To: Design
From: Engineering manager
Subject: Hospital telepresence robot, kick-off

A start-up runs video visits for infectious-disease wards. Relatives and doctors cannot go in, and a screen left on a bedside table cannot follow a ward round. It needs a telepresence robot: a wheeled unit, driven remotely, that brings a screen, cameras and a voice to the bed.

The first five must be in wards within 14 weeks; after that we build 40 a year. Aim for €2,500 a unit in parts and assembly, with no more than €5,000 spent on tooling in all.

What it must do:
- Pass between beds: at most 400 mm wide and 450 mm long, turning on the spot within a 700 mm circle.
- Hold the middle of the screen 1,000 to 1,250 mm above the floor. Staff tilt it by hand at least 8° up and down, and it stays put.
- Weigh no more than 15 kg, so that one person can lift it into a van.
- Drive at 0.7 m/s or more on the level, climb 1:12 ramps and cross 10 mm door sills.
- Run six hours on a charge at an average of 30 W.
- Not tip over on a 10° slope, facing any way.
- Stop short of open stairs on a level floor, driving forwards or backwards.
- Have a stop control that halts the wheels and leaves the call running.
- With power off, roll freely when staff want to push it, and otherwise not run away on a ramp.
- Survive daily wiping with ward disinfectants. No cables outside, and lint kept out of the running gear.

The call software runs on a tablet the customer already stocks: 200 x 135 x 7.2 mm, 310 g, with USB-C and audio on a short edge and power and volume keys on one long edge. The keys must stay usable.

Processes and suppliers are open.

The designer's answer:

**What the ward asks of a tall, light machine**

A screen at about 1.1 m on a narrow base makes tipping the first problem. I budget 12 kg: base 9.0, wheels 0.6, mast 1.5, head 0.9. I estimate the centre of mass at 230 mm high and 85 mm behind the drive axle.

Sills apart, the hardest drive case is starting on a ramp of about 5°. Slope takes 10.3 N, rolling 2.4 N and 0.5 m/s² of acceleration 6.0 N. That is 18.7 N, or 0.70 N m at each 150 mm wheel.

**Which wheels meet the sill first**

One option puts the driven axle in the middle with casters at both ends. It turns in the smallest circle, but small casters then lead over every sill, and a rigid chassis on six wheels can lift a drive wheel. I put the driven wheels at the nose and two casters behind. The tail reaches 290 mm behind the axle, so the turning circle is 580 mm, inside the 700 allowed.

The casters are bought 50 mm units, 132 mm apart. Such a close pair acts nearly as one support and keeps both drive wheels on the floor.

**Weight kept low**

The chassis is one 5 mm steel plate, stepped up 36 mm at the tail to clear the casters. Aluminium would be lighter, but the mass limit has room and weight down here resists tipping. The battery lies on the low part, just behind the axle. It is a 12.8 V, 18 Ah lithium iron phosphate block: 230 Wh, or 6.1 h at 30 W with 80 % used.

Hard braking pitches the robot forward. The casters lift at 9.81 x 85 / 230 = 3.6 m/s², and peak motor torque can reach 4.4. Two acetal skids under the nose therefore touch down at about 11.5° of pitch. They hang 12 mm above the floor, which just clears a 10 mm sill.

**Drive without load on the gearbox**

Each side has a 12 V, 70:1 gearmotor rated at 0.9 N m, with 2.0 peak, against the 0.70 needed. At 103 rpm the robot does 0.81 m/s. On the ramp each tyre carries about 25 N and pushes 9.4 N, a grip of 0.37, which suits rubber.

A wheel straight on the motor shaft would be cheaper, but the gearbox would take every sill's blow. Instead an 8 mm stainless shaft runs in two 608 bearings in a milled aluminium block. An Oldham coupling takes up misalignment. If the robot rocks onto one side, a wheel carries 70 N. With 18.4 mm of overhang and 12 mm between bearings, the outer bearing sees 70 x 30.4 / 12 = 177 N, and the shaft 26 MPa in bending.

**A mast that is a tube in a coat**

A printed structural mast would need joints, and in the same section it would sway some thirty times more than aluminium. I use a 35 x 1.5 mm aluminium tube, sawn and drilled. It stands 100 mm deep in a turned socket on a 3 mm steel bridge over the battery. With 10 N at the head pivot, its 865 mm free length bends 1.4 mm.

The bridge top slopes, so the mast leans back 4.5°. The head can then hang in front of the mast. An upright mast would bring the centre of mass about 10 mm nearer the axle: (0.9 x 76 + 1.5 x 38) / 12.

**Skins without big tools**

€5,000 of tooling rules out injection moulds for shells, bands and head. These are printed in PETG, and the white shells are painted, so design changes between the first five cost nothing in tools. The mast covers are 799 mm long, which would mean joined prints. I form each in one piece from ABS sheet over a simple tool. They carry no bending; collars on the tube hold them, and a rubber H-profile closes both seams. The tyre has the only rubber mould. Sheet brackets are laser-cut and bent, which needs no special tools.

Distances between screws scatter from print to print, so shell joints have 3.6 mm holes for M3, with slots at the far pair.

**A screen that stays where it is put**

A driven tilt would add a motor at the worst height. Instead two aluminium ears on the head turn on shoulder screws in a milled bracket. A second pair of screws in curved slots stops the travel at 10° each way. Disc springs give 120 N a screw. Friction is 4 faces x 240 N x 0.25 x 10.5 mm = 2.5 N m, against 0.6 from the head's weight.

The tablet sits in a foam-lined pocket under a screwed cradle. Three captive plungers bring its keys to the outside.

**Stairs, stopping and standing still**

Four sensors look aslant at the floor. The front spots lie 285 mm ahead of the axle. At rated torque the robot brakes at 2.0 m/s² and stops in 205 mm, including 50 ms of delay. Backwards, the spots lie 231 mm beyond the casters' contact once these have swung round. Braking then takes weight off the drive wheels: at rated torque 24 N would have to pass through tyres that carry only 26 N, so they could slip. The controller must therefore hold reversing to 0.5 m/s and brake it at 1.0 m/s², in software still to be written. That asks 12 N of tyres that still carry 43 N, a grip of 0.28, and stops the robot in 150 mm with the same delay.

The stop button cuts the motor supply and drops a relay that shorts the motor windings; the call runs on the 5 V supply, which stays on. The same relay drags the wheels when power is off. A freewheel switch opens that loop for pushing. A holding brake would be surer, but it adds cost and draws power. The ramp needs one all the same, as the robot can run away there with the freewheel switch left open: spring-applied on both drives, freed by power that the stop button cuts, or by a lever held while pushing, which also opens the relay's loop in place of the freewheel switch. The motors stand 4 mm apart, so room for the brakes can come from the 80 mm of width that the brief leaves.

**Cables up a leaning tube**

The head's supply and data cable runs inside the tube. Two camera leads run outside it, under the front cover, and all plug in at the head. Motor leads are twisted and run apart from the encoder leads.

**Building and opening it**

The chassis takes casters, battery and bridge first, then the drives, boards and tube. The mast cable drops through the tube before the cross bolt goes in. Shells, wheels, mast covers and head follow. The rear shell alone uncovers the fuse and power board. Reaching the boards means removing the wheels, front mast cover and front shell; the motors then need the board tray off, and the battery its clamp and side band. That is slow, and I accept it for a part changed every few years.

**Check against the brief**

- Width: met, 320 mm over the hub caps, of 400 allowed. Length: met, 398 mm of 450. Turning circle: met, 580 mm of 700.
- Screen middle: met, 1,125 mm upright and within about 16 mm of that when tilted, inside the 1,000 to 1,250 asked.
- Tilt: met, 10° each way against 8°. Its hold is to be tested.
- Mass: 12 kg on the budget, to be weighed.
- Speed: met, 0.81 m/s forwards against 0.7. Ramp: met, 0.70 N m needed against 0.9 rated.
- Sills: missed from rest. Pulling the casters up 10 mm loads them with 12 x 9.81 x 85 / (206 - 25 x 20 / 15) = 58 N and takes 58 x 20 / 15 = 77 N. The motors' peak is 53 N, and the drive tyres, left with 60 N, would slip. At speed it should cross forwards, to be tested. Backwards, 0.5 m/s leaves only 0.5² / 0.81² = 38 % of that energy, so the casters may stick there, also to be tested. Larger casters do not fit under the tail, which must rise as well as grow into the 52 mm of length still free; the rear floor sensors move back with it.
- Six hours at 30 W: met with a new battery, 6.1 h with 80 % used. Six hours take 180 Wh, 78 % of its capacity when new. Once it has faded by some 2 %, they use more than 80 % of what it holds, and at 78 % they would drain it, so it must be changed before then.
- 10° slope: it tips at about 20° by the estimated centre of mass, to be tested.
- Stairs: to be tested. Backwards at full speed the margin would be only 26 mm, and slipping tyres would use it up; at the 0.5 m/s that the controller must hold it is 81 mm.
- Stop with the call running: met on the level with the freewheel switch closed. Missed with it left open, as the wheels then coast, and missed on a ramp, where the robot creeps on, or can run away with that switch open, for want of the brakes. The button sits only 272 mm up, so staff must stoop. It must move to hand height on the mast and be pressed downward, so as not to tip the robot; its housing there and its leads up the mast are still to be worked out.
- Power off: missed until the brakes are worked out, as the robot can run away on a ramp with the freewheel switch left open. The switch allows pushing, but the gearing still drags, so the effort is to be tested. On a 1:12 ramp I expect a creep of about 0.1 m/s, to be tested; it will not park there.
- Disinfectants on paint, PETG and ABS: to be tested. No outside cables: met. Lint: wheel wells, to be tested. The 608 bearings are still listed without seals and must be ordered with them, and the open casters need thread guards.
- Tablet: met in size, with a pocket of 201 x 136 mm. Keys: the plungers stand 32, 46 and 70 mm above the tablet's middle, to be checked on the customer's tablet and moved if its keys lie elsewhere. The tablet's USB-C port must be able to charge while it acts as host, to be tested.
- Unit cost and tooling: not costed; parts, assembly and tools must be priced against the €2,500 and €5,000 before release. Printing, bent sheet and bought drive parts serve both.
- First five in 14 weeks, then 40 a year: not shown. Few tools stand in the way, but the open changes and the suppliers' delivery times must first be put into a plan.

The main weakness remains a push at the head. About 9 N there (12 x 9.81 x 85 / 1,130) lifts the casters, less than tilting the screen takes, so staff must tilt it with two hands. Springs must carry the head's weight, so that lighter friction lets one hand tilt it. Once the casters have swung round, 9 N backwards lifts the drive wheels too, so the base must stand a harder push both ways, worked out together with the larger casters, the tyres' grip, the motors' peak and the 15 kg limit.

I have put none of these changes into the model that follows, and every one of them holds up its release.

design.py (build123d, millimetres) builds the pieces and their assembly, and ends with product, the parts list, where each made piece names the folder of its shop programs. Its other words: bodies: what moves as one, the first standing still; joins: how the copies of a body hold; joints: a tree, each at 0 in the pose drawn; holds_by: the pair that keeps a setting, or hand, or load; stops: copies that meet at the end of a range; rolls: how it runs on the floor; order: each copy with the way it comes from, and how far; show: about six seconds of the product at work; along: threaded on before the wire is fixed; yearly: how many are made in a year; spec: the ratings, loads, sizes and flows of such a product; drives: what moves each axis; harnesses: wires and cables with their ends, holds and runs, cut to length. Part 1 of 3:

FILE: design.py
"""Hospital telepresence robot: two driven wheels, two casters, a leaning mast and a tablet head."""
import math
from bisect import bisect
from collections import namedtuple
from functools import cache
from itertools import accumulate

from build123d import *


CUT, KEEP = Mode.SUBTRACT, Mode.INTERSECT
UP, DOWN, FRONT, BACK, LEFT, RIGHT = (0, 0, 1), (0, 0, -1), (0, -1, 0), (0, 1, 0), (1, 0, 0), (-1, 0, 0)  # the robot's own left is +x
BOTH = (1, -1)
PITCH = {3: 0.5, 4: 0.7, 5: 0.8, 6: 1.0}  # ISO 261 coarse threads
CLEAR = {3: 3.4, 4: 4.5, 5: 5.5, 6: 6.6}  # ISO 273 medium clearance holes
SHELL_CLEAR, SHELL_SLOT = 3.6, 0.6  # ISO 273 coarse for M3 between printed shells; the far holes are slots, this much longer
INSERT_L = {3: 4, 4: 6}
GLUE_GAP = 0.4  # printed seats come out 0.2 small
Tap = namedtuple("Tap", "d at along depth blind", defaults=[False])

# ---- Axes
WHEEL_D, TYRE_W, TRACK = 150, 22, 296
AXLE_Z = WHEEL_D / 2
CASTER_X, CASTER_Y, CASTER_H, CASTER_D, TRAIL = 66, 188, 65, 50, 18
LEAN, MAST_Y, MAST_Z = 4.5, 109, 160  # the mast leans back from its foot on the bridge
PIVOT, TILT = 973, 10  # the head's pivot along the mast, and its setting each way
HEAD_Y, HEAD_Z = 93, 1125  # middle of the screen window
MAST = Pos(0, MAST_Y, MAST_Z) * Rot(-LEAN, 0, 0)
HEAD = Pos(0, HEAD_Y, HEAD_Z)
SIDES = [Rot(0, 0, 0), Rot(0, 0, 180)]  # the right drive is the left one turned round
SLOPE = math.tan(math.radians(LEAN))
PIVOT_Y = MAST_Y + PIVOT * math.sin(math.radians(LEAN)) - HEAD_Y  # as seen from the head
PIVOT_Z = MAST_Z + PIVOT * math.cos(math.radians(LEAN)) - HEAD_Z

# ---- Bell shell: height, half width, nose, tail, widest line, fullness of nose and of tail
BELL = [(32, 140, -66, 262, 20, 5.0, 2.9), (50, 145, -84, 274, 20, 4.6, 2.6), (80, 148, -102, 286, 20, 4.2, 2.4),
        (110, 148, -108, 290, 20, 3.9, 2.3), (140, 144, -103, 280, 24, 3.6, 2.2), (165, 136, -89, 258, 32, 3.3, 2.2),
        (190, 121, -66, 230, 45, 3.0, 2.2), (215, 98, -32, 204, 64, 2.8, 2.3), (240, 72, 14, 183, 90, 2.6, 2.4),
        (260, 53, 54, 172, 112, 2.6, 2.5), (275, 45, 74, 169, 122, 2.6, 2.6), (295, 41, 82, 167, 125, 2.6, 2.6),
        (305, 40, 83, 167, 126, 2.6, 2.6)]
SHELL_WALL, SEAM_GAP, EDGE_EASE = 3, 0.3, 0.8
BAND_Y, BAND_W = 121, 8  # the dark band between front and rear shell
CHEEK = [(BAND_Y + BAND_W, 140), (172, 102), (200, 30)]  # arc along which the band widens behind the wheel
WELL_X, WELL_D = 134, 160  # wheel wells, which also guard the boards
SHELL_LIFT, SHELL_SLANT = 68, 24  # the front shell comes off upward and forward
NOSE_W, NOSE_TOP = 50, 63  # notch for the nose ranger
LUG_D, LUG_H = 13, 11
FRONT_LUGS = [(104, -42), (114, 96)]
BAND_LUG, REAR_LUG = (96, 163), (84, 220)
SEAM_BOSSES, SEAM_BOSS_D, SEAM_GRIP = [(120, 152), (62, 236)], 13, 4  # x and z of the screws through the band
PANEL_Y, PANEL_Z, PANEL_W, PANEL_H, PANEL_T = 260, 134, 84, 28, 2
SWITCH_X, JACK_X, FREEWHEEL_X = -25, 0, 25
STOP_Y, STOP_Z, STOP_BOSS_D, STOP_D = 184, 272, 32, 16

# ---- Chassis, bridge and battery
FLOOR_Z, DECK_Z, CHASSIS_T, RISER_Y = 32, 68, 5, 134
FLOOR_TOP, DECK_TOP = FLOOR_Z + CHASSIS_T, DECK_Z + CHASSIS_T
EDGE_BREAK = 0.4  # all round the underside of the chassis, where hands lift the robot
CHASSIS_PLAN = [(95, -58), (113, -51), (128, -32), (128, -21), (138, -21), (138, 21), (128, 21), (128, 70), (123, 105), (105, 112), (105, 204), (86, 232), (40, 248)]
CHASSIS_PATH = [(CHASSIS_PLAN[0][1], FLOOR_Z + CHASSIS_T / 2), (RISER_Y, FLOOR_Z + CHASSIS_T / 2), (RISER_Y, DECK_Z + CHASSIS_T / 2), (CHASSIS_PLAN[-1][1], DECK_Z + CHASSIS_T / 2)]
BRIDGE_W, BRIDGE_T, BRIDGE_FRONT, BRIDGE_REAR, BRIDGE_FOOT = 110, 3, 25.5, 154.5, 25
BRIDGE_MID = MAST_Z - BRIDGE_T / 2 / math.cos(math.radians(LEAN))
BRIDGE_PATH = [(BRIDGE_FRONT - BRIDGE_FOOT, FLOOR_TOP + BRIDGE_T / 2), (BRIDGE_FRONT, FLOOR_TOP + BRIDGE_T / 2),
               *[(y, BRIDGE_MID - (y - MAST_Y) * SLOPE) for y in (BRIDGE_FRONT, BRIDGE_REAR)],
               (BRIDGE_REAR, DECK_TOP + BRIDGE_T / 2), (BRIDGE_REAR + BRIDGE_FOOT, DECK_TOP + BRIDGE_T / 2)]
BRIDGE_SCREWS = [(s * x, y, z) for x, y, z in ((42, BRIDGE_FRONT - 16, FLOOR_TOP), (18, BRIDGE_REAR + 16, DECK_TOP)) for s in BOTH]
BATTERY_L, BATTERY_W, BATTERY_H, BATTERY_Y = 151, 98, 95, 77
TERMINAL_X, TERMINAL_Y, TERMINAL_H = 68, 30, 5  # 6.3 spade tabs
BED_T, BED_FITTED = 6, 4  # foam that takes up the scatter of the battery's height
BATTERY_Z = FLOOR_TOP + BED_FITTED
BATTERY_TOP = BATTERY_Z + BATTERY_H
SHEET_T = 2  # brackets, clamps, tray and ears
CLAMP_W, CLAMP_X = 36, BATTERY_L / 2 + 3
CLAMP_PATH = [(CLAMP_X + 19, FLOOR_TOP + SHEET_T / 2), (CLAMP_X, FLOOR_TOP + SHEET_T / 2), (CLAMP_X, BATTERY_TOP + SHEET_T / 2), (CLAMP_X - 18, BATTERY_TOP + SHEET_T / 2)]
CLAMP_SCREWS = [(CLAMP_X + 11, s * 10) for s in BOTH]
CASTER_PLATE, CASTER_PLATE_T, CASTER_HOLES, CASTER_W = 42, 2.5, 32, 18
CASTER_PAD_T = DECK_Z - CASTER_H
CASTER_SCREWS = [(s * CASTER_X + i * CASTER_HOLES / 2, CASTER_Y + j * CASTER_HOLES / 2) for s in BOTH for i in BOTH for j in BOTH]
SKID_X, SKID_T, SKID_CORE, SKID_DEPTH, SKID_SCREWS = 60, 12, 2.8, 13, (-48, -21)
SKID = [(-13, FLOOR_Z), (-56, FLOOR_Z), (-72, 24), (-72, 12), (-13, 15)]

# ---- Drive, from the middle of the axle outward
MOTOR_X, MOTOR_D, MOTOR_L, MOTOR_OFFSET, MOTOR_PCD = 72, 37, 70, 7, 31  # the 37D gearmotor face
MOTOR_BOSS_D, MOTOR_SHAFT_D, MOTOR_SHAFT_L, FLAT = 12, 6, 22, 0.5
MOTOR_HOLES = [(MOTOR_OFFSET + MOTOR_PCD / 2 * math.sin(math.radians(a)), MOTOR_PCD / 2 * math.cos(math.radians(a))) for a in range(0, 360, 60)]
ENCODER_PLUG, MOTOR_LEADS = (-14, 0, -66), (-12, 0, -59)
BRACKET_W = 44
BRACKET_PATH = [(MOTOR_X + 29, FLOOR_TOP + SHEET_T / 2), (MOTOR_X + SHEET_T / 2, FLOOR_TOP + SHEET_T / 2), (MOTOR_X + SHEET_T / 2, AXLE_Z + 14)]
BRACKET_SCREWS = [(MOTOR_X + x, s * 15) for x in (11, 22) for s in BOTH]
COUPLING_X, COUPLING_D, COUPLING_L, COUPLING_HUB = 79, 25, 32, 12  # its sliding disc takes up the offset between motor and wheel shaft
COUPLING_SCREWS = [(-3, 8, z) for z in (4, COUPLING_L - 4)]
BEARING_D, BEARING_W, SHAFT_D, SPACER_L, SPACER_BORE, SHOULDER_D = 22, 7, 8, 5, 8.2, 18  # 608 bearings
BLOCK_X, BLOCK_L, BLOCK_W, BLOCK_CROWN, BLOCK_R = 114, 22, 42, 18, 6
END_PLAY, JOURNAL_D = 0.1, 8.005  # neither cap nor clip loads the balls; the inner rings' seat is k5
BLOCK_FOOT, SEAT_L, BEARING_X = AXLE_Z - FLOOR_TOP, 2 * BEARING_W + SPACER_L + END_PLAY, BLOCK_X + END_PLAY
BLOCK_SCREWS = [(BLOCK_X + x, s * 13) for x in (5.5, 16.5) for s in BOTH]
CAP_W, CAP_HOLES = 34, 24
SHAFT_X, HUB_X, COLLAR_D, GROOVE_D, CLIP_T = COUPLING_X + COUPLING_L - COUPLING_HUB, 137, 11.5, 6, 0.7  # DIN 6799 groove
KEY_W, KEY_L, KEY_FLOOR, KEY_ROOF = 2, 10, SHAFT_D / 2 - 1.2, SHAFT_D / 2 + 1  # DIN 6885 key, seat and keyway
KEY_X = (SHAFT_X + 6.5, HUB_X + 6)
HUB_BOSS_D, HUB_BOSS_L, HUB_D, HUB_T, PILOT_D, WEB_T, HUB_PCD = 20, 7, 44, 6, 16, 4, 32
HUB_L = HUB_BOSS_L + HUB_T + WEB_T
SHAFT_L, WEB_X = HUB_X + HUB_L - 0.5 - SHAFT_X, HUB_X + HUB_BOSS_L + HUB_T
SLIP, LEAD_IN = 0.03, 0.5  # play of a slip fit, taken off the shaft; chamfer of bores and spigots
WHEEL_SCREWS = [(HUB_PCD / 2 * math.cos(math.radians(a)), HUB_PCD / 2 * math.sin(math.radians(a))) for a in range(45, 360, 90)]
RIM_D, RIM_W, RIM_T, BEAD_W, BEAD_H, TYRE_R, RIBS = 134, 22, 4, 6, 1.5, 5, 8
HUB_CAP_D, HUB_CAP_H = 60, 6

# ---- Mast, in its own frame: height, half width, depth of the front and of the rear cover
COVER = [(120, 43, 44, 42), (136, 41, 43, 40), (180, 36, 40, 36), (230, 32, 38, 31), (290, 30, 36, 26),
         (380, 29, 34, 23), (560, 27, 32, 20), (760, 25, 30, 18), (955, 25, 29, 18)]
COVER_FOOT, COVER_TOP, COVER_WALL, COVER_FULL, COVER_SKIRT = 136, 935, 2, 2.5, 8
SEAM_FRONT, SEAM_REAR = 5, 7  # the covers' rims stand in the grooves of an H-profile, against its web
SEAL_T, SEAL_GROOVE, SEAL_DROP = 4.2, 1.7, 0.4  # its lips grip the rims and follow their curve
# Pods: depth, width, lower and upper end at the root; the same at the face; edge radius
FRONT_POD = ((-10, 48, 156, 400), (-58, 39, 165, 296), 9)
REAR_POD = ((14, 46, 198, 324), (66, 38, 215, 302), 9)
FLOOR_POD = ((-8, 38, 750, 826), (-47, 30, 772.5, 796), 6)
POD_BLEND, LOW_CAMERA_Z, FRONT_SONAR_Z = 6, 277, 220
REAR_SONAR_Z = 258
FLOOR_EYE, FLOOR_DIP, FLOOR_CAMERA_D, FLOOR_CAMERA_L = (0, -32, 768), 60, 8, 12  # the lens looks down at the nose
FLOOR_CAMERA = Pos(FLOOR_EYE) * Rot(FLOOR_DIP - 90, 0, 0)
TUBE_D, TUBE_WALL, TUBE_FOOT, TUBE_TOP, TUBE_BORE = 35, 1.5, 8, PIVOT - 8, 35.2  # drawn tube scatters by 0.1
SOCKET_D, SOCKET_H, FLANGE_D, FLANGE_T, FLANGE_HOLES, SPIGOT_D, SPIGOT_L, CABLE_BORE = 50, 108, 78, 10, 45, 36, 3, 26
CROSS_BOLT_Z, MAST_SET_Z = 45, (24, 96)
COVER_SCREW_Z, COLLAR_SCREW_Z, COLLAR_SEAT = (147, 500, 862), (161, 514, 848), 21.5
CORE_HOLE = 2.4  # for ST2.9 tapping screws
SLEEVE_D, SLEEVE_BORE, POST_W, POST_H = 41, 35.6, 10, 14
LEAD_SLOT, LEAD_TURN = 7, 36  # the camera leads run up outside the tube, this far round from its front
SONAR_L, SONAR_W, CAN_D, CAN_PITCH, SONAR_HOLES = 45, 20, 16, 26, (8, 20.5)  # the usual module with two 16 mm cans
CAMERA_W, LENS_D, CAMERA_HOLES = 25, 14, (10.5, 10.5)
EYE_L, PCB_T, PILOT_HOLE = 12, 1.6, 1.8  # cans and lenses stand this far off their boards

# ---- Head, in its own frame: width, front, back, lower end, upper end, corner radius, edge radius
HEAD_BODY, CHIN = (152, 0, 30, -114, 126, 6, 3), (158, -3, 31, -122, -102, 8, 4)
BROW, BUMP = (165, -5, 35, 112, 146, 12, 8), (96, -1, 31, 126, 175, 16, 6)
BROW_FALL = 9  # its shoulders slope away from the camera bump
HEAD_WALL, HEAD_SPLIT, HEAD_BACK = 2.4, 15, HEAD_BODY[2]
TABLET_W, TABLET_H, TABLET_T, TABLET_R, TABLET_PLAY = 135, 200, 7.2, 6, 0.5
TABLET_KEYS, TABLET_KEY_H = (70, 46, 32), 0.5  # power and volume, on its left edge
TABLET_KEY_ROOM = TABLET_KEY_H + TABLET_PLAY + 0.3  # the keys stay free wherever the tablet lies in its pocket
PLUNGER_D, PLUNGER_L, PLUNGER_FOOT_D, PLUNGER_FOOT_T = 4, 9, 6, 1.2
GASKET_T, GASKET_FITTED, FOAM_T, FOAM_FITTED = 1.5, 1, 3, 2.1
PAD_W, PADS = 20, [(i * 47, j * 85) for i in BOTH for j in BOTH]  # close to the cradle's screws
WINDOW_W, WINDOW_H, WINDOW_R = 129, 194, 3
TOP_CAMERA_Z = 155
MIC_X, MIC_D, MIC_L, AUDIO_X = 22, 6, 3, -34
TABLET_Y = HEAD_WALL + GASKET_FITTED
CRADLE_Y = TABLET_Y + TABLET_T + FOAM_FITTED
CRADLE_W, CRADLE_H, CRADLE_T = 118, 226, 2
CRADLE_SCREWS = [(i * 53, j * 107) for i in BOTH for j in BOTH]
CHIN_SCREWS, BROW_SCREWS = [(s * 68, -112) for s in BOTH], [(s * x, z) for x, z in ((70, 127), (36, 160)) for s in BOTH]
HEAD_SCREWS = CHIN_SCREWS + BROW_SCREWS
BOSS_D, HEAD_GRIP, COUNTERBORE_D = 10, 4, 6.4
SADDLE_T, SADDLE_H, RIB_X = 5.5, 94, 52  # the back is thicker under the ears, and two ribs back the cradle
SPEAKER_Z, SPEAKER_D, SPEAKER_T = -72, 40, 6
YOKE_W, YOKE_FRONT, YOKE_REAR, YOKE_LOW, YOKE_TOP, YOKE_R = 44, -30, 32, -32, 12, 3  # head bracket, about the pivot
CHANNEL_W, CHANNEL_Z, SLIT_W, PINCH_Y, PINCH_Z, PINCH_SEAT, LOCK_R = 16, -5, 2, 25, -20, 16, 21
RELIEF_Y, RELIEF_Z, RELIEF_R = -20, -12, 5  # the camera leads leave the mast through this pocket
FRICTION_W, FRICTION_T, THRUST_T = 14, 1, 1
TILT_PIN_D, TILT_PIN_L, TILT_THREAD_L, TILT_HOLE = 6, 8, 9.5, 6.2  # ISO 7379 shoulder screw
DISC_D, DISC_T, DISCS = 12.5, 0.35, 5  # DIN 2093 series C
DISC_SEAT = 2 * FRICTION_T + SHEET_T + THRUST_T  # leaves 3 for a stack that is 4 high when free: 120 N
EAR_X, EAR_H, EAR_TAIL, EAR_COVER_Y = YOKE_W / 2 + FRICTION_T, 32, 45, 38
EAR_PATH = [(7, HEAD_BACK + SHEET_T / 2), (EAR_X + SHEET_T / 2, HEAD_BACK + SHEET_T / 2), (EAR_X + SHEET_T / 2, PIVOT_Y + EAR_TAIL)]
EAR_SCREWS, EAR_POST = [(13, s * 9) for s in BOTH], (EAR_X, PIVOT_Y + EAR_COVER_Y, 0)
NECK_W, NECK_REAR, NECK_LOW, NECK_TOP, NECK_R = 76, 148, -40, 46, 10
NECK_SLOT_W, NECK_SLOT = 55, (53, 124)  # the mast swings in this slot

# ---- Boards and sensors in the base
TRAY_W, TRAY_FRONT, TRAY_TOP, TRAY_WINDOW = 190, -54, 96, (46, 26)
TRAY_BACK = BRIDGE_FRONT - BRIDGE_T / 2
TRAY_PATH = [(TRAY_FRONT, TRAY_TOP - SHEET_T / 2), (TRAY_BACK - SHEET_T / 2, TRAY_TOP - SHEET_T / 2), (TRAY_BACK - SHEET_T / 2, TRAY_TOP + 24)]
TRAY_SCREWS = [(s * 40, TRAY_TOP + 15) for s in BOTH]
STANDOFF_D, STANDOFF_L, BOARD_EDGE = 4.2, 8, 4
BASE_BOARD, POWER_BOARD, HEAD_BOARD = (70, 66), (104, 64), (98, 40)
DRIVER_AT, CONTROLLER_AT = [Pos(s * 59, -19, TRAY_TOP - SHEET_T + STANDOFF_L) for s in BOTH]
POWER_AT = Location(Plane((0, BRIDGE_REAR - BRIDGE_T / 2 + STANDOFF_L, 115), RIGHT, BACK))
HEAD_BOARD_AT = Location(Plane((0, HEAD_BACK - 7, 76), LEFT, FRONT))
RANGER_Y, RANGER_Z, RANGER_HOLES = -74, 50, 37  # the Sharp GP2Y0A pattern
NOSE_SCREWS, HOLDER_T, HOLDER_FOOT = [(s * 12, -50) for s in BOTH], 9, 5
CLIFF_REACH, CLIFF_RISE, CLIFF_DIP, CLIFF_WINDOW_D = 42, 30, 30, 7
CLIFF_FRONT, CLIFF_REAR = (101, -38, TRAY_TOP, 18), (36, 232, DECK_TOP, 140)  # foot of the holder, and its turn from straight ahead
CLIFF_FEET = [Pos(s * x, y, z) * Rot(0, 0, s * turn) for x, y, z, turn in (CLIFF_FRONT, CLIFF_REAR) for s in BOTH]
CLIFF_EYE = Pos(0, -CLIFF_REACH, CLIFF_RISE) * Rot(CLIFF_DIP, 0, 0)
CLIFFS = [at * CLIFF_EYE for at in CLIFF_FEET]
CLIFF_W, CLIFF_H, CLIFF_SNOUT, CLIFF_L, CLIFF_EAR, CLIFF_TAB, CLIFF_TAB_T = 14, 12, 4, 14, 20, 24, 2
CLIFF_POST_W, CLIFF_POST_L, CLIFF_POST_H, CLIFF_SCREWS = 8, 14, 22, (4, -4)
TRAY_WINGS = (213, 20)
LIGHT_W, LIGHT_T, NOSE_LIGHT_L, SIDE_LIGHT_L, NIPPLE_D, NIPPLE_H, NIPPLE_IN = 10, 4, 184, 82, 6, 8, 7
LIGHTS = [Pos(NOSE_LIGHT_L / 2 - NIPPLE_IN, -34, FLOOR_Z) * Rot(0, 0, 180), *[Pos(s * 101, 38, FLOOR_Z) * Rot(0, 0, 90) for s in BOTH]]
TIE_W, TIE_H = 12, 4


def spot(place, *point):
    """A point of a placed piece, in the frame that it is placed in."""
    return tuple((place * Pos(*point)).position)


def way(place, direction):
    return tuple(Vector(spot(place, *direction)) - place.position)


def board_holes(size):
    return [(i * (size[0] / 2 - BOARD_EDGE), j * (size[1] / 2 - BOARD_EDGE)) for i in BOTH for j in BOTH]


# ---- Tapped holes
CHASSIS_TAPS = [*[Tap(5, at, DOWN, CHASSIS_T) for at in BRIDGE_SCREWS],
                *[Tap(4, (s * x, y, FLOOR_TOP), DOWN, CHASSIS_T) for s in BOTH for x, y in BRACKET_SCREWS],
                *[Tap(4, (s * x, BATTERY_Y + y, FLOOR_TOP), DOWN, CHASSIS_T) for s in BOTH for x, y in CLAMP_SCREWS],
                *[Tap(4, (x, y, DECK_TOP), DOWN, CHASSIS_T) for x, y in CASTER_SCREWS],
                *[Tap(3, (x, y, FLOOR_TOP), DOWN, CHASSIS_T) for x, y in NOSE_SCREWS]]
OPEN_TAPS = [tap for tap in CHASSIS_TAPS if tap.at[:2] not in CASTER_SCREWS]  # their mouths lie bare under the chassis
BRIDGE_TAPS = [Tap(3, (x, TRAY_BACK, z), BACK, BRIDGE_T) for x, z in TRAY_SCREWS]
CAP_TAPS = [Tap(3, (i * CAP_HOLES / 2, j * CAP_HOLES / 2, 0), UP, 7, True) for i in BOTH for j in BOTH]
FOOT_TAPS = [Tap(5, (BLOCK_FOOT, y, x - BLOCK_X), RIGHT, 13, True) for x, y in BLOCK_SCREWS]
SHAFT_TAPS = [Tap(4, (0, 0, SHAFT_L), DOWN, 8, True)]
COUPLING_TAPS = [Tap(3, (0.5, y, z), LEFT, 11) for _, y, z in COUPLING_SCREWS]
HUB_SET_TAPS = [Tap(4, (-HUB_BOSS_D / 2, 0, HUB_BOSS_L / 2), LEFT, HUB_BOSS_D / 2 - 3)]
HUB_TAPS = [Tap(4, (x, y, HUB_BOSS_L + HUB_T), DOWN, HUB_T) for x, y in WHEEL_SCREWS]
FLANGE_TAPS = [Tap(6, (i * FLANGE_HOLES / 2, j * FLANGE_HOLES / 2, 0), UP, FLANGE_T) for i in BOTH for j in BOTH]
BARREL_TAPS = [*[Tap(6, (0, -SOCKET_D / 2, z), BACK, 8) for z in MAST_SET_Z], Tap(5, (-SOCKET_D / 2, 0, CROSS_BOLT_Z), LEFT, 8)]
TUBE_TAPS = [Tap(3, (0, TUBE_D / 2, z), FRONT, TUBE_WALL + 0.2) for z in COLLAR_SCREW_Z]
LOCK_AT = (-LOCK_R * math.cos(math.radians(LEAN)), -LOCK_R * math.sin(math.radians(LEAN)))  # level with the pivot
YOKE_TAPS = [Tap(5, (s * YOKE_W / 2, *at), (-s, 0, 0), depth) for s in BOTH for at, depth in (((0, 0), 10), (LOCK_AT, (YOKE_W - CHANNEL_W) / 2))]
PINCH_TAPS = [Tap(5, (-YOKE_W / 2, PINCH_Y, PINCH_Z), LEFT, (YOKE_W - SLIT_W) / 2)]


# ---- Features
def block(xs, ys, zs, mode=Mode.ADD):
    """A box between two values on each axis."""
    with Locations((min(xs), min(ys), min(zs))):
        Box(*(abs(b - a) for a, b in (xs, ys, zs)), align=Align.MIN, mode=mode)


def about(size, middle=0):
    return middle - size / 2, middle + size / 2


def rod(d, at, along, length, mode=Mode.ADD):
    with Locations(Plane(at, z_dir=along)):
        Cylinder(d / 2, length, align=(Align.CENTER, Align.CENTER, Align.MIN), mode=mode)


def bore(d, at, along, length):
    rod(d, at, along, length, CUT)


def cone(d, end_d, at, along, length, mode=CUT):
    with Locations(Plane(at, z_dir=along)):
        Cone(d / 2, end_d / 2, length, align=(Align.CENTER, Align.CENTER, Align.MIN), mode=mode)


def lead_in(d, at, along):
    cone(d + 2 * LEAD_IN, d, at, along, LEAD_IN)


def blind_hole(d, at, along, depth):
    bore(d, at, along, depth)
    cone(d, 0, Vector(at) + Vector(along) * depth, along, 0.3 * d)


def tapped(taps):
    """Threads at their major diameter; a blind one is drilled three pitches deeper."""
    for d, at, along, depth, blind in taps:
        bore(d, at, along, depth)
        if blind:
            blind_hole(d - PITCH[d], at, along, depth + 3 * PITCH[d])


def insert_hole(d, at, along):
    blind_hole(d + 1, at, along, INSERT_L[d] + 1)


def facing(y):
    """The upright plane at y, with x across and z up; its normal points forward."""
    return Plane.XZ.offset(-y)


def slab(width, ys, zs, corner, mode=Mode.ADD, x=0):
    """A rounded rectangle seen from the front, between two depths."""
    with BuildSketch(facing(max(ys))) as outline:
        with Locations((x, sum(zs) / 2)):
            RectangleRounded(width, zs[1] - zs[0], corner)
    extrude(outline.sketch, abs(ys[1] - ys[0]), mode=mode)


def slot(width, at, depth, turn=0):
    """A shell screw's slot, cut backward from at; it lies across, or turned by that angle."""
    x, y, z = at
    with BuildSketch(facing(y)) as outline:
        with Locations((x, z)):
            SlotCenterToCenter(SHELL_SLOT, width, rotation=turn)
    extrude(outline.sketch, -depth, mode=CUT)


def turned(profile, mode=Mode.ADD):
    """A body of revolution about z through (diameter, z)."""
    with BuildSketch(Plane.XZ) as half:
        Polygon(*[(d / 2, z) for d, z in profile], align=None)
    revolve(half.sketch, Axis.Z, mode=mode)


def folded(plane, path, thickness, width):
    """Sheet along its middle line, bent at an inner radius of one thickness."""
    with BuildSketch(plane) as edge:
        with BuildLine():
            FilletPolyline(*path, radius=1.5 * thickness)
        trace(line_width=thickness)
    extrude(edge.sketch, width / 2, both=True)


def lying(part):
    """A tall piece in its own frame, with its length along x; UPRIGHT stands it up again."""
    with BuildPart() as laid:
        add(part, rotation=(0, 90, 0))
    return laid.part


def eased(rows, count):
    """Rows at even steps, on curves that pass through the given ones without overshoot."""
    steps = [math.hypot(b[0] - a[0], max(abs(v - u) for u, v in zip(a[1:4], b[1:4]))) for a, b in zip(rows, rows[1:])]
    run = [0, *accumulate(steps)]
    return [between(run, rows, run[-1] * i / (count - 1)) for i in range(count)]


def between(run, rows, s):
    rates = [[(v - u) / (q - p) for u, v in zip(a, b)] for a, b, p, q in zip(rows, rows[1:], run, run[1:])]
    slopes = [rates[0], *([2 * p * q / (p + q) if p * q > 0 else 0 for p, q in zip(a, b)] for a, b in zip(rates, rates[1:])), rates[-1]]
    k = min(bisect(run, s), len(run) - 1) - 1
    h = run[k + 1] - run[k]
    t = (s - run[k]) / h
    return [(1 + 2 * t) * (1 - t) ** 2 * a + t * (1 - t) ** 2 * h * p + t * t * (3 - 2 * t) * b + t * t * (t - 1) * h * q
            for a, b, p, q in zip(rows[k], rows[k + 1], slopes[k], slopes[k + 1])]


def oval(z, half, y0, y1, mid, n0, n1, steps=9):
    """A level section from y1 round to y0 and back, widest at mid; a fullness of 2 is an ellipse."""
    def quarter(end, n):
        turns = [k * math.pi / 400 for k in range(201)]
        fine = [Vector(half * math.sin(t), (end - mid) * math.cos(t)) / (abs(math.sin(t)) ** n + abs(math.cos(t)) ** n) ** (1 / n) + Vector(0, mid, z) for t in turns]
        run = [0, *accumulate((b - a).length for a, b in zip(fine, fine[1:]))]
        marks = [(bisect(run, s := run[-1] * k / steps) - 1, s) for k in range(steps)]
        return [*(fine[i] + (fine[i + 1] - fine[i]) * ((s - run[i]) / (run[i + 1] - run[i])) for i, s in marks), fine[-1]]
    side = quarter(y1, n1) + quarter(y0, n0)[-2::-1]
    points = side + [Vector(-p.X, p.Y, p.Z) for p in side[-2:0:-1]]
    return Wire([Edge.make_spline(points, periodic=True, parameters=list(range(len(points) + 1)))])


# ---- Bell shell
def bell(wall=0):
    """The bell's outer body, or with a wall the room in it, which runs past both open ends."""
    rows = eased(BELL, 24)
    sections = []
    for k, (z, half, y0, y1, *rest) in enumerate(rows):
        a, b = rows[max(k - 1, 0)], rows[min(k + 1, len(rows) - 1)]
        side, nose, tail = (wall * math.hypot(1, (b[i] - a[i]) / (b[0] - a[0])) for i in (1, 2, 3))
        past = 0.5 * bool(wall) * ((k == len(rows) - 1) - (k == 0))
        sections.append(oval(z + past, half - side, y0 + nose, y1 - tail, *rest))
    return Solid.make_loft(sections)


def lug(x, y, z, reach):
    """A screw lug that stands on the chassis and runs out to the wall."""
    with BuildSketch(Plane.XY.offset(z)) as plan:
        SlotCenterPoint((x + reach[0] / 2, y + reach[1] / 2), (x, y), LUG_D)
    extrude(plan.sketch, LUG_H, mode=CUT)


@cache
def bell_shell():
    """The whole hollow bell with wells, lugs and panel, from which its four pieces are cut."""
    with BuildPart() as room:
        add(bell(SHELL_WALL))
        rod(STOP_BOSS_D - 2 * SHELL_WALL, (0, STOP_Y - SHELL_WALL, STOP_Z), FRONT, 30)
        slab(PANEL_W + 2 * SHELL_WALL, (PANEL_Y - PANEL_T, 300), about(PANEL_H + 2 * SHELL_WALL, PANEL_Z), 8, CUT)
        for s in BOTH:
            bore(WELL_D + 2 * SHELL_WALL, (s * (WELL_X - SHELL_WALL), 0, AXLE_Z), (s, 0, 0), TYRE_W)
            lug(s * FRONT_LUGS[0][0], FRONT_LUGS[0][1], FLOOR_TOP, (0, -40))
            lug(s * FRONT_LUGS[1][0], FRONT_LUGS[1][1], FLOOR_TOP, (s * 40, 0))
            lug(s * BAND_LUG[0], BAND_LUG[1], DECK_TOP, (s * 40, 0))
            lug(s * REAR_LUG[0], REAR_LUG[1], DECK_TOP, (s * 30, 30))
            for x, z in SEAM_BOSSES:
                slab(SEAM_BOSS_D + 30, (BAND_Y - LUG_H, 260), about(SEAM_BOSS_D, z), 6, CUT, s * (x + 15))
    with BuildPart() as shell:
        add(bell())
        rod(STOP_BOSS_D, (0, STOP_Y, STOP_Z), FRONT, 30)
        slab(PANEL_W, (PANEL_Y, 300), about(PANEL_H, PANEL_Z), 5, CUT)
        for s in BOTH:
            bore(WELL_D, (s * WELL_X, 0, AXLE_Z), (s, 0, 0), TYRE_W)
        add(room.part, mode=CUT)
        split(bisect_by=Plane(MAST).offset(COVER_FOOT - 0.5), keep=Keep.BOTTOM)
    return shell.part


def cheek(gap, width, mode):
    """All that lies ahead of the band's rear edge, from x = 0 over that width."""
    edge = [(y + gap, z + gap) for y, z in CHEEK]
    with BuildSketch(Plane.YZ) as side:
        with BuildLine():
            ThreePointArc((CHEEK[0][0], edge[0][1] + gap), *edge[1:])
            Polyline(edge[-1], (-150, edge[-1][1]), (-150, 320), (CHEEK[0][0], 320), (CHEEK[0][0], edge[0][1] + gap))
        make_face()
    extrude(side.sketch, width, dir=LEFT, both=mode == CUT, mode=mode)


def cliff_windows(shell, sensors):
    """The sensors' beams leave through these holes"""
    for at in sensors:
        bore(CLIFF_WINDOW_D, at.position, way(at, FRONT), 25)
        fillet(shell.edges(Select.NEW).filter_by(GeomType.LINE, reverse=True), EDGE_EASE)


def make_front_shell():
    half, top = BLOCK_W / 2 + 1.5, AXLE_Z + BLOCK_CROWN + 1.5
    with BuildPart() as shell:
        add(bell_shell())
        split(bisect_by=facing(BAND_Y), keep=Keep.TOP)
        with BuildSketch(Plane.YZ):  # it drops aslant over the bearing blocks
            Polygon((-half, top - SHELL_LIFT), (half + SHELL_SLANT, top - SHELL_LIFT), (half, top), (-half, top), align=None)
        extrude(amount=TRACK / 2, both=True, mode=CUT)
        slab(NOSE_W, (-110, -50), (20, NOSE_TOP), 6, CUT)
        cliff_windows(shell, CLIFFS[:2])
        for s in BOTH:
            for x, y in FRONT_LUGS:
                insert_hole(4, (s * x, y, FLOOR_TOP), UP)
            for x, z in SEAM_BOSSES:
                insert_hole(3, (s * x, BAND_Y, z), FRONT)
    return shell.part


@cache
def side_band():
    with BuildPart() as band:
        add(bell_shell())
        split(bisect_by=facing(BAND_Y), keep=Keep.BOTTOM)
        cheek(0, TRACK, KEEP)
        insert_hole(4, (*BAND_LUG, DECK_TOP), UP)
        for x, z in SEAM_BOSSES:
            bore(SHELL_CLEAR, (x, BAND_Y, z), BACK, BAND_W)
    return band.part


def make_left_band():
    return lying(side_band())


def make_right_band():
    with BuildPart() as band:
        add(side_band())
        mirror(about=Plane.YZ, mode=Mode.REPLACE)
    return lying(band.part)


def make_rear_shell():
    with BuildPart() as shell:
        add(bell_shell())
        cheek(SEAM_GAP, TRACK, CUT)
        bore(STOP_D + 0.3, (0, STOP_Y, STOP_Z), FRONT, SHELL_WALL)
        bore(8.3, (JACK_X, PANEL_Y, PANEL_Z), FRONT, PANEL_T)  # 5.5 x 2.1 barrel socket
        for x in (SWITCH_X, FREEWHEEL_X):
            block(about(19.2, x), (PANEL_Y - PANEL_T, PANEL_Y), about(12.9, PANEL_Z), CUT)  # standard 19 x 13 rocker cut-out
        cliff_windows(shell, CLIFFS[2:])
        for s in BOTH:
            insert_hole(4, (s * REAR_LUG[0], REAR_LUG[1], DECK_TOP), UP)
            far, near = [(s * x, BAND_Y + BAND_W, z) for x, z in SEAM_BOSSES]
            slot(SHELL_CLEAR, far, SEAM_GRIP)
            bore(SHELL_CLEAR, near, BACK, SEAM_GRIP)
            for x, z in SEAM_BOSSES:
                slab(37, (BAND_Y + BAND_W + SEAM_GRIP, 260), about(7.2, z), 3, CUT, s * (x + 15))
    return shell.part


# ---- Frame
def chassis_plate():
    """The chassis as cut, bent and tapped."""
    with BuildPart() as chassis:
        folded(Plane.YZ, CHASSIS_PATH, CHASSIS_T, TRACK)
        with BuildSketch() as plan:
            Polygon(*CHASSIS_PLAN, *[(-x, y) for x, y in CHASSIS_PLAN[::-1]], align=None)
            fillet(plan.vertices(), 4)
        extrude(amount=DECK_TOP + 1, mode=KEEP)
        for s in BOTH:
            for x, y in BLOCK_SCREWS:
                bore(CLEAR[5], (s * x, y, 0), UP, DECK_TOP)
            for x, y in (*FRONT_LUGS, BAND_LUG, REAR_LUG):
                bore(5, (s * x, y, 0), UP, DECK_TOP)
            for y in SKID_SCREWS:
                bore(4, (s * SKID_X, y, FLOOR_Z), UP, CHASSIS_T)
        for at in CLIFF_FEET[2:]:
            for y in CLIFF_SCREWS:
                bore(3.6, spot(at, 0, y, 0), DOWN, CHASSIS_T)
        for at in LIGHTS:
            bore(NIPPLE_D + 0.5, at.position, UP, CHASSIS_T)
        tapped(CHASSIS_TAPS)
    return chassis.part


def make_chassis():
    with BuildPart() as chassis:
        add(chassis_plate())
        chamfer(chassis.edges().group_by(Axis.Z)[0].sort_by(Axis.Y)[0], EDGE_BREAK)  # it runs on from the nose, round the whole outline
        for d, (x, y, z), *_ in OPEN_TAPS:
            cone(d + 2 * EDGE_BREAK, d, (x, y, z - CHASSIS_T), UP, EDGE_BREAK)
    return chassis.part


def make_mast_bridge():
    with BuildPart() as bridge:
        folded(Plane.YZ, BRIDGE_PATH, BRIDGE_T, BRIDGE_W)
        ends = bridge.edges().filter_by(Axis.Z).group_by(Axis.Y)
        fillet(ends[0] + ends[-1], 4)
        bore(SPIGOT_D, MAST.position, way(MAST, DOWN), BRIDGE_T)
        for tap in FLANGE_TAPS:
            bore(CLEAR[6], spot(MAST, *tap.at), way(MAST, DOWN), BRIDGE_T)
        for at in BRIDGE_SCREWS:
            bore(6, at, UP, BRIDGE_T)
        for x, y in board_holes(POWER_BOARD):
            bore(STANDOFF_D, spot(POWER_AT, x, y, 0), FRONT, STANDOFF_L)
        tapped(BRIDGE_TAPS)
    return bridge.part


def make_battery_clamp():
    with BuildPart() as clamp:
        folded(Plane.XZ, CLAMP_PATH, SHEET_T, CLAMP_W)
        ends = clamp.edges().filter_by(Axis.Z).group_by(Axis.X)
        fillet(ends[0] + ends[-1], 3)
        for x, y in CLAMP_SCREWS:
            bore(CLEAR[4], (x, y, FLOOR_TOP), UP, SHEET_T)
    return clamp.part


def make_battery_pad():
    with BuildPart() as pad:
        with BuildSketch():
            RectangleRounded(BATTERY_L - 6, BATTERY_W - 6, 5)
        extrude(amount=BED_T)
    return pad.part


def make_caster_pad():
    with BuildPart() as pad:
        with BuildSketch():
            RectangleRounded(CASTER_PLATE + 2, CASTER_PLATE + 2, 5)
            with GridLocations(CASTER_HOLES, CASTER_HOLES, 2, 2):
                Circle(CLEAR[4] / 2, mode=CUT)
        extrude(amount=CASTER_PAD_T)
    return pad.part


def make_skid():
    """Lying flat: x runs backward and y upward."""
    with BuildPart() as skid:
        with BuildSketch() as side:
            Polygon(*SKID, align=None)
            fillet(side.vertices().sort_by(Axis.Y)[:3], 5)
            with Locations((LIGHTS[0].position.Y, FLOOR_Z)):
                RectangleRounded(LIGHT_W + 2, 2 * LIGHT_T + 2, 2, mode=CUT)
        extrude(amount=SKID_T)
        for y in SKID_SCREWS:
            blind_hole(SKID_CORE, (y, FLOOR_Z, SKID_T / 2), FRONT, SKID_DEPTH)
    return skid.part


def make_board_tray():
    with BuildPart() as tray:
        folded(Plane.YZ, TRAY_PATH, SHEET_T, TRAY_W)
        fillet(tray.edges().filter_by(Axis.Z).group_by(Axis.Y)[0] + tray.edges().filter_by(Axis.Y).group_by(Axis.Z)[-1], 3)
        with BuildSketch(Plane.XY.offset(TRAY_TOP)):
            RectangleRounded(*TRAY_WINDOW, 8)
        extrude(amount=-SHEET_T, mode=CUT)
        with BuildSketch(Plane.XY.offset(TRAY_TOP)):
            with Locations((0, CLIFF_FRONT[1])):
                RectangleRounded(*TRAY_WINGS, 3)
        extrude(amount=-SHEET_T)
        for at in CLIFF_FEET[:2]:
            for y in CLIFF_SCREWS:
                bore(CLEAR[3], spot(at, 0, y, 0), DOWN, SHEET_T)
        for at in (DRIVER_AT, CONTROLLER_AT):
            for x, y in board_holes(BASE_BOARD):
                bore(STANDOFF_D, spot(at, x, y, 0), DOWN, STANDOFF_L)
        for x, z in TRAY_SCREWS:
            bore(CLEAR[3], (x, TRAY_BACK, z), FRONT, SHEET_T)
    return tray.part


def make_nose_holder():
    with BuildPart() as holder:
        slab(NOSE_W - 2, (RANGER_Y, RANGER_Y + HOLDER_T), (FLOOR_TOP, NOSE_TOP - 1), 4)
        block(about(NOSE_W - 10), (RANGER_Y + 1, NOSE_SCREWS[0][1] + 5), (FLOOR_TOP, FLOOR_TOP + HOLDER_FOOT))
        for x, y in NOSE_SCREWS:
            bore(CLEAR[3], (x, y, FLOOR_TOP), UP, HOLDER_FOOT)
        for s in BOTH:
            bore(CORE_HOLE, (s * RANGER_HOLES / 2, RANGER_Y, RANGER_Z), BACK, HOLDER_T)
    return holder.part


def make_cliff_holder():
    """A post with an arm; the sensor lies on its slope, with the end of its tab against a step."""
    floor, step = -CLIFF_H / 2, CLIFF_TAB + 0.2
    seat = [spot(CLIFF_EYE, 0, y, floor + z)[1:] for y, z in ((step, CLIFF_TAB_T), (step, 0), (CLIFF_SNOUT + 2, 0))]
    front, rear = about(CLIFF_POST_L)
    with BuildPart() as holder:
        with BuildSketch(Plane.YZ):
            Polygon((front, 0), (rear, 0), (rear, CLIFF_POST_H + 4), (front, seat[0][1]), *seat, (seat[-1][0], CLIFF_POST_H), (front, CLIFF_POST_H), align=None)
        extrude(amount=CLIFF_POST_W / 2, both=True)
        bore(CORE_HOLE, spot(CLIFF_EYE, 0, CLIFF_EAR, floor), way(CLIFF_EYE, DOWN), 9)
        for y in CLIFF_SCREWS:
            bore(CORE_HOLE, (0, y, 0), UP, 12)
    return holder.part


# ---- Drive: z runs outward along the axle and +x points at the floor
def make_motor_bracket():
    with BuildPart() as bracket:
        folded(Plane.XZ, BRACKET_PATH, SHEET_T, BRACKET_W)
        fillet(bracket.edges().filter_by(Axis.Z).group_by(Axis.X)[-1] + bracket.edges().filter_by(Axis.X).group_by(Axis.Z)[-1], 4)
        bore(MOTOR_BOSS_D + 0.2, (MOTOR_X, 0, AXLE_Z), LEFT, SHEET_T)  # pilots the motor
        for down, y in MOTOR_HOLES:
            bore(CLEAR[3], (MOTOR_X, y, AXLE_Z - down), LEFT, SHEET_T)
        for x, y in BRACKET_SCREWS:
            bore(CLEAR[4], (x, y, FLOOR_TOP), UP, SHEET_T)
    return bracket.part


def make_bearing_block():
    with BuildPart() as housing:
        block((-BLOCK_CROWN, BLOCK_FOOT), about(BLOCK_W), (0, BLOCK_L))
        fillet(housing.edges().filter_by(Axis.Z).group_by(Axis.X)[0], BLOCK_R)
        bore(SHOULDER_D, (0, 0, 0), UP, BLOCK_L)
        bore(BEARING_D, (0, 0, 0), UP, SEAT_L)  # H7 seat of both bearings
        lead_in(BEARING_D, (0, 0, 0), UP)
        tapped(CAP_TAPS + FOOT_TAPS)
    return housing.part


def make_bearing_spacer():
    """Between the inner rings, so that each bearing is pressed home against the shaft's collar."""
    with BuildPart() as spacer:
        rod(COLLAR_D, (0, 0, 0), UP, SPACER_L)
        bore(SPACER_BORE, (0, 0, 0), UP, SPACER_L)
    return spacer.part


def make_bearing_cap():
    with BuildPart() as cap:
        with BuildSketch():
            RectangleRounded(CAP_W, CAP_W, 5)
            Circle(SHOULDER_D / 2, mode=CUT)
            with GridLocations(CAP_HOLES, CAP_HOLES, 2, 2):
                Circle(CLEAR[3] / 2, mode=CUT)
        extrude(amount=SHEET_T)
    return cap.part


def make_wheel_shaft():
    end, seat, collar, hub = SHAFT_D - SLIP, BEARING_X - END_PLAY - SHAFT_X, BLOCK_X + SEAT_L - SHAFT_X, HUB_X - SHAFT_X
    groove = seat - CLIP_T - 0.1
    with BuildPart() as shaft:
        turned([(0, 0), (end - 2 * LEAD_IN, 0), (end, LEAD_IN), (end, groove), (GROOVE_D, groove), (GROOVE_D, seat), (JOURNAL_D, seat), (JOURNAL_D, collar),
                (COLLAR_D, collar), (COLLAR_D, hub), (end, hub), (end, SHAFT_L - LEAD_IN), (end - 2 * LEAD_IN, SHAFT_L), (0, SHAFT_L)])
        with BuildSketch(Plane.YZ.offset(-KEY_FLOOR)):
            with Locations([(0, x - SHAFT_X) for x in KEY_X]):
                SlotOverall(KEY_L, KEY_W, rotation=90)
        extrude(amount=-KEY_W, mode=CUT)
        tapped(SHAFT_TAPS)
    return shaft.part


def make_wheel_hub():
    face, pilot = HUB_BOSS_L + HUB_T, PILOT_D - 0.3
    with BuildPart() as hub:
        turned([(0, 0), (HUB_BOSS_D - 2 * LEAD_IN, 0), (HUB_BOSS_D, LEAD_IN), (HUB_BOSS_D, HUB_BOSS_L), (HUB_D, HUB_BOSS_L), (HUB_D, face),
                (pilot, face), (pilot, HUB_L - LEAD_IN), (pilot - 2 * LEAD_IN, HUB_L), (0, HUB_L)])
        bore(SHAFT_D, (0, 0, 0), UP, HUB_L)
        lead_in(SHAFT_D, (0, 0, 0), UP)
        block((-KEY_ROOF, 0), about(KEY_W), (0, HUB_L), CUT)
        tapped(HUB_TAPS + HUB_SET_TAPS)
    return hub.part


def make_wheel():
    """z = 0 is the face that lies on the hub."""
    middle = TRACK / 2 - WEB_X
    inner, outer = about(RIM_W, middle)
    groove, recess, inside = about(BEAD_W, middle), HUB_CAP_D + 1, RIM_D - 2 * RIM_T
    with BuildPart() as wheel:
        turned([(PILOT_D, 0), (recess + 6, 0), (recess + 10, outer - 3), (inside, outer - 3), (inside, inner), (RIM_D - 2, inner), (RIM_D, inner + 1),
                (RIM_D, groove[0] - BEAD_H), (RIM_D - 2 * BEAD_H, groove[0]), (RIM_D - 2 * BEAD_H, groove[1]), (RIM_D, groove[1] + BEAD_H),
                (RIM_D, outer - LEAD_IN), (RIM_D - 2 * LEAD_IN, outer), (recess, outer), (recess, WEB_T), (PILOT_D, WEB_T)])
        with BuildSketch(Plane.XY.offset(outer - 2)):  # ribs
            with PolarLocations((recess + inside) / 4 + 1, RIBS):
                Rectangle((inside - recess) / 2 - 1, 2.4)
        extrude(amount=2 - outer)
        for x, y in WHEEL_SCREWS:
            bore(CLEAR[4], (x, y, 0), UP, WEB_T)
        lead_in(PILOT_D, (0, 0, 0), UP)
    return wheel.part


def make_tyre():
    with BuildPart() as tyre:
        turned([(RIM_D, -TYRE_W / 2), (WHEEL_D, -TYRE_W / 2), (WHEEL_D, TYRE_W / 2), (RIM_D, TYRE_W / 2), (RIM_D, BEAD_W / 2 + BEAD_H),
                (RIM_D - 2 * BEAD_H, BEAD_W / 2), (RIM_D - 2 * BEAD_H, -BEAD_W / 2), (RIM_D, -BEAD_W / 2 - BEAD_H)])
        fillet(tyre.edges().filter_by(GeomType.CIRCLE).group_by(SortBy.RADIUS)[-1], TYRE_R)
    return tyre.part


def make_hub_cap():
    roof = HUB_CAP_H - 2.4
    with BuildPart() as cap:
        turned([(0, 0), (14, 0), (14, roof), (HUB_CAP_D - 5, roof), (HUB_CAP_D - 5, 0.3), (HUB_CAP_D, 0.3), (HUB_CAP_D, HUB_CAP_H - 1), (HUB_CAP_D - 2, HUB_CAP_H), (0, HUB_CAP_H)])
        bore(CLEAR[4], (0, 0, 0), UP, HUB_CAP_H)
        cone(9, 4, (0, 0, HUB_CAP_H), DOWN, 2.5)  # ISO 10642 head
    return cap.part


# ---- Mast
def make_mast_socket():
    spigot = SPIGOT_D - 0.3
    with BuildPart() as socket:
        turned([(0, -SPIGOT_L), (spigot - 2 * LEAD_IN, -SPIGOT_L), (spigot, LEAD_IN - SPIGOT_L), (spigot, 0), (FLANGE_D, 0), (FLANGE_D, FLANGE_T),
                (SOCKET_D + 4, FLANGE_T), (SOCKET_D, FLANGE_T + 2), (SOCKET_D, SOCKET_H - 1), (SOCKET_D - 2, SOCKET_H), (0, SOCKET_H)])
        bore(CABLE_BORE, (0, 0, -SPIGOT_L), UP, SOCKET_H)
        bore(TUBE_BORE, (0, 0, TUBE_FOOT), UP, SOCKET_H)
        lead_in(TUBE_BORE, (0, 0, SOCKET_H), DOWN)
        lead_in(CABLE_BORE, (0, 0, -SPIGOT_L), UP)
        bore(CLEAR[5], (0, 0, CROSS_BOLT_Z), LEFT, SOCKET_D)
        tapped(FLANGE_TAPS + BARREL_TAPS)
    return socket.part


def make_mast_tube():
    with BuildPart() as tube:
        with BuildSketch(Plane.XY.offset(TUBE_FOOT)):
            Circle(TUBE_D / 2)
            Circle(TUBE_D / 2 - TUBE_WALL, mode=CUT)
        extrude(amount=TUBE_TOP - TUBE_FOOT)
        bore(CLEAR[5], (-TUBE_D, 0, CROSS_BOLT_Z), LEFT, 2 * TUBE_D)
        tapped(TUBE_TAPS)
    return tube.part


def cover_at(z):
    """Half width, and depth of the front and of the rear cover."""
    return between([row[0] for row in COVER], COVER, z)[1:]


def crest(z, side):
    """The y of a cover's outside on its middle line; side is -1 in front."""
    return SEAM_REAR + cover_at(z)[2] if side > 0 else SEAM_FRONT - cover_at(z)[1]


def pod(sizes, wall):
    (y0, *root), (y1, *face), edge = sizes
    rates = [(b - a) / abs(y1 - y0) for a, b in zip(root, face)]
    rows = [(y0 + math.copysign(rise, y1), (root[0] + rates[0] * rise) / 2 - wall, *(root[i] + rates[i] * rise + s * wall * math.hypot(1, rates[i]) for i, s in ((1, 1), (2, -1))))
            for rise in (0, abs(y1 - y0) - wall)]
    with BuildPart() as body:
        with BuildSketch(Plane.YZ) as side:
            Polygon(*[(y, low) for y, _, low, _ in rows], *[(y, high) for y, _, _, high in rows[::-1]], align=None)
            fillet(side.vertices().group_by(Axis.X)[-1 if y1 > 0 else 0], edge + 2 - wall)
        extrude(amount=root[0], both=True)
        with BuildSketch():
            Polygon(*[(s * half, y) for s in BOTH for y, half, _, _ in rows[::s]], align=None)
        extrude(amount=PIVOT, dir=UP, mode=KEEP)
        fillet([e for e in body.edges() if abs(e.center().X) > 1 and abs(e.center().Y - y0) > 1], edge - wall)
    return body.part


@cache
def cover_body(side, wall):
    """A mast cover's outer body, or the room in it. Its widest line lies past the rim, which gives the draft."""
    mid = (SEAM_REAR if side > 0 else SEAM_FRONT) - side * COVER_SKIRT
    sections = []
    for z, half, front, rear in eased(COVER, 24):
        depth = (rear if side > 0 else front) + COVER_SKIRT
        half /= (1 - (COVER_SKIRT / depth) ** COVER_FULL) ** (1 / COVER_FULL)
        sections.append(oval(z, half - wall, mid + side * (depth - wall), mid - side * (depth - wall), mid, COVER_FULL, COVER_FULL, 6))
    with BuildPart() as body:
        add(Solid.make_loft(sections))
        for sizes in [REAR_POD] if side > 0 else [FRONT_POD, FLOOR_POD]:
            add(pod(sizes, wall))
        fillet(body.faces().sort_by(SortBy.AREA)[-1].inner_wires().edges(), POD_BLEND + wall)
    return body.part

def cover_holes(side):
    """Diameter, place on the outside and way in of each hole in a mast cover."""
    face, sonar = (REAR_POD[1][0], REAR_SONAR_Z) if side > 0 else (FRONT_POD[1][0], FRONT_SONAR_Z)
    holes = [(3.6, (0, crest(z, side), z), (0, -side, 0)) for z in COVER_SCREW_Z]
    holes += [(CAN_D + 1, (0, face, z), (0, -side, 0)) for z in about(CAN_PITCH, sonar)]
    if side < 0:
        holes += [(LENS_D + 5, (0, face, LOW_CAMERA_Z), BACK), (FLOOR_CAMERA_D, spot(FLOOR_CAMERA, 0, 0, -3.5), way(FLOOR_CAMERA, UP))]
    return holes


def mast_cover(side):
    with BuildPart() as cover:
        add(cover_body(side, 0))
        block(about(200), (SEAM_REAR if side > 0 else SEAM_FRONT, side * 100), (COVER_FOOT, COVER_TOP), KEEP)
        add(cover_body(side, COVER_WALL), mode=CUT)
        for d, at, along in cover_holes(side):
            bore(d, Vector(at) - Vector(along), along, COVER_WALL + 2)
    return cover.part


def make_front_mast_cover():
    return mast_cover(-1)


def make_rear_mast_cover():
    return mast_cover(1)


def post_end(z, side):
    return crest(z, side) - side * (COVER_WALL + 0.25)


def collar(k, low, high):
    """A sleeve that its own screw fixes to the tube, with a post and an insert under each cover screw."""
    z, screw = COVER_SCREW_Z[k], (0, COLLAR_SEAT, COLLAR_SCREW_Z[k])
    rod(SLEEVE_D, (0, 0, low), UP, high - low)
    with BuildSketch(Plane.YZ) as posts:
        Polygon(*[(post_end(h, side), h) for side in BOTH for h in about(POST_H, z)[::side]], align=None)
    extrude(posts.sketch, POST_W / 2, both=True)
    block(about(POST_W), (0, COLLAR_SEAT), about(POST_H, screw[2]))
    bore(4, (0, -60, z), BACK, 120)
    bore(CLEAR[3], screw, FRONT, COLLAR_SEAT)
    cone(6.8, 3, screw, FRONT, 1.9)  # ISO 10642 head


def lead_slot(low, high):
    with Locations(Rot(0, 0, LEAD_TURN)):
        block(about(LEAD_SLOT), (0, -SLEEVE_D), (low, high), CUT)


def make_sensor_collar():
    low, high = COVER_SCREW_Z[0] - POST_H / 2, LOW_CAMERA_Z + 16
    front, rear = FRONT_POD[1][0] + EYE_L + PCB_T, REAR_POD[1][0] - EYE_L - PCB_T
    with BuildPart() as sleeve:
        collar(0, low, high)
        for s in BOTH:  # ribs that carry the sonars and the low camera
            with BuildSketch(Plane.YZ.offset(s * 9.5)):
                Polygon((-12, FRONT_SONAR_Z - 60), (-12, high), (front, high), (front, FRONT_SONAR_Z - 25), align=None)
                Polygon((12, REAR_SONAR_Z - 68), (rear, REAR_SONAR_Z - 25), (rear, REAR_SONAR_Z + 25), (12, REAR_SONAR_Z + 25), align=None)
            extrude(amount=4, both=True)
            for (x, dz), z in ((SONAR_HOLES, FRONT_SONAR_Z), (CAMERA_HOLES, LOW_CAMERA_Z)):
                bore(PILOT_HOLE, (s * x, front, z + s * dz), BACK, 7)
            bore(PILOT_HOLE, (s * SONAR_HOLES[0], rear, REAR_SONAR_Z - s * SONAR_HOLES[1]), FRONT, 7)
        bore(SLEEVE_BORE, (0, 0, low), UP, high - low)
    return sleeve.part


def make_middle_collar():
    low, high = COVER_SCREW_Z[1] - POST_H / 2, COLLAR_SCREW_Z[1] + POST_H / 2
    with BuildPart() as sleeve:
        collar(1, low, high)
        lead_slot(low, high)
        bore(SLEEVE_BORE, (0, 0, low), UP, high - low)
    return sleeve.part


def make_camera_collar():
    low, high = FLOOR_EYE[2] - 2, COVER_SCREW_Z[2] + POST_H / 2
    with BuildPart() as sleeve:
        collar(2, low, high)
        lead_slot(low, high)
        with Locations(FLOOR_CAMERA * Pos(0, 4, 6)):
            Box(FLOOR_CAMERA_D + 5, FLOOR_CAMERA_D + 13, 8)
        bore(FLOOR_CAMERA_D + GLUE_GAP, FLOOR_EYE, way(FLOOR_CAMERA, UP), FLOOR_CAMERA_L + 1)
        slab(22, (-SLEEVE_D, 0), (low + 17, high - 34), 8, CUT, 3)  # way for its lead
        bore(SLEEVE_BORE, (0, 0, low - 10), UP, high - low + 10)
    return sleeve.part


# ---- Head
def make_head_bracket():
    with BuildPart() as bracket:
        block(about(YOKE_W), (YOKE_FRONT, YOKE_REAR), (YOKE_LOW, YOKE_TOP))
        fillet(bracket.edges().filter_by(Axis.Z), YOKE_R)
        bore(TUBE_BORE, (0, 0, YOKE_LOW), UP, TUBE_TOP - PIVOT - YOKE_LOW)
        lead_in(TUBE_BORE, (0, 0, YOKE_LOW), UP)
        bore(CABLE_BORE, (0, 0, YOKE_LOW), UP, YOKE_TOP - YOKE_LOW)
        block(about(CHANNEL_W), (YOKE_FRONT, 0), (CHANNEL_Z, YOKE_TOP), CUT)
        with BuildSketch(Plane.XY.offset(YOKE_LOW)):
            with Locations((0, YOKE_FRONT)):
                RectangleRounded(CHANNEL_W, 2 * (RELIEF_Y - YOKE_FRONT), RELIEF_R)
        extrude(amount=RELIEF_Z - YOKE_LOW, mode=CUT)
        block(about(SLIT_W), (0, YOKE_REAR), (YOKE_LOW, YOKE_TOP), CUT)
        bore(CLEAR[5], (0, PINCH_Y, PINCH_Z), LEFT, YOKE_W)
        bore(10, (PINCH_SEAT, PINCH_Y, PINCH_Z), LEFT, YOKE_W)
        tapped(YOKE_TAPS + PINCH_TAPS)
    return bracket.part


def make_tilt_ear():
    """z = 0 is level with the pivot; the other side's ear is this one turned over."""
    with BuildPart() as ear:
        folded(Plane.XY, EAR_PATH, SHEET_T, EAR_H)
        fillet(ear.edges().filter_by(Axis.X).group_by(Axis.Y)[-1], 10)
        with BuildSketch(Plane.YZ):
            with BuildLine(mode=Mode.PRIVATE):
                swing = CenterArc((PIVOT_Y, 0), LOCK_R, 180 - TILT, 2 * TILT)
            SlotArc(swing, TILT_HOLE + 0.1)
            with Locations((PIVOT_Y, 0)):
                Circle(TILT_HOLE / 2)
        extrude(amount=YOKE_W, mode=CUT)
        for x, z in EAR_SCREWS:
            bore(CLEAR[4], (x, HEAD_BACK, z), BACK, SHEET_T)
        bore(STANDOFF_D, EAR_POST, LEFT, SHEET_T)
    return ear.part


def tilt_leaf(thickness):
    """It sits on both shoulder screws, so that only the ear turns."""
    with BuildPart() as leaf:
        with BuildSketch():
            SlotCenterToCenter(LOCK_R, FRICTION_W)
            with GridLocations(LOCK_R, 1, 2, 1):
                Circle(TILT_HOLE / 2, mode=CUT)
        extrude(amount=thickness)
    return leaf.part


def make_friction_pad():
    return tilt_leaf(FRICTION_T)


def make_thrust_plate():
    return tilt_leaf(THRUST_T)


def cushion(sizes, wall, fall):
    width, front, back, low, high, corner, edge = sizes
    side = [(width / 2, low), (width / 2, high - fall), *([(BUMP[0] / 2, high)] if fall else [])]
    with BuildPart() as body:
        with BuildSketch(facing(back - wall)) as outline:
            Polygon(*side, *[(-x, z) for x, z in side[::-1]], align=None)
            fillet(outline.vertices(), corner)
            if wall:
                offset(amount=-wall)
        extrude(amount=back - front - 2 * wall)
        ends = body.faces().sort_by(Axis.Y)
        fillet(ends[0].edges() + ends[-1].edges(), edge - wall)
    return body.part


@cache
def head_body(wall):
    with BuildPart() as body:
        for sizes in (HEAD_BODY, CHIN, BROW, BUMP):
            add(cushion(sizes, wall, BROW_FALL if sizes is BROW else 0))
    return body.part
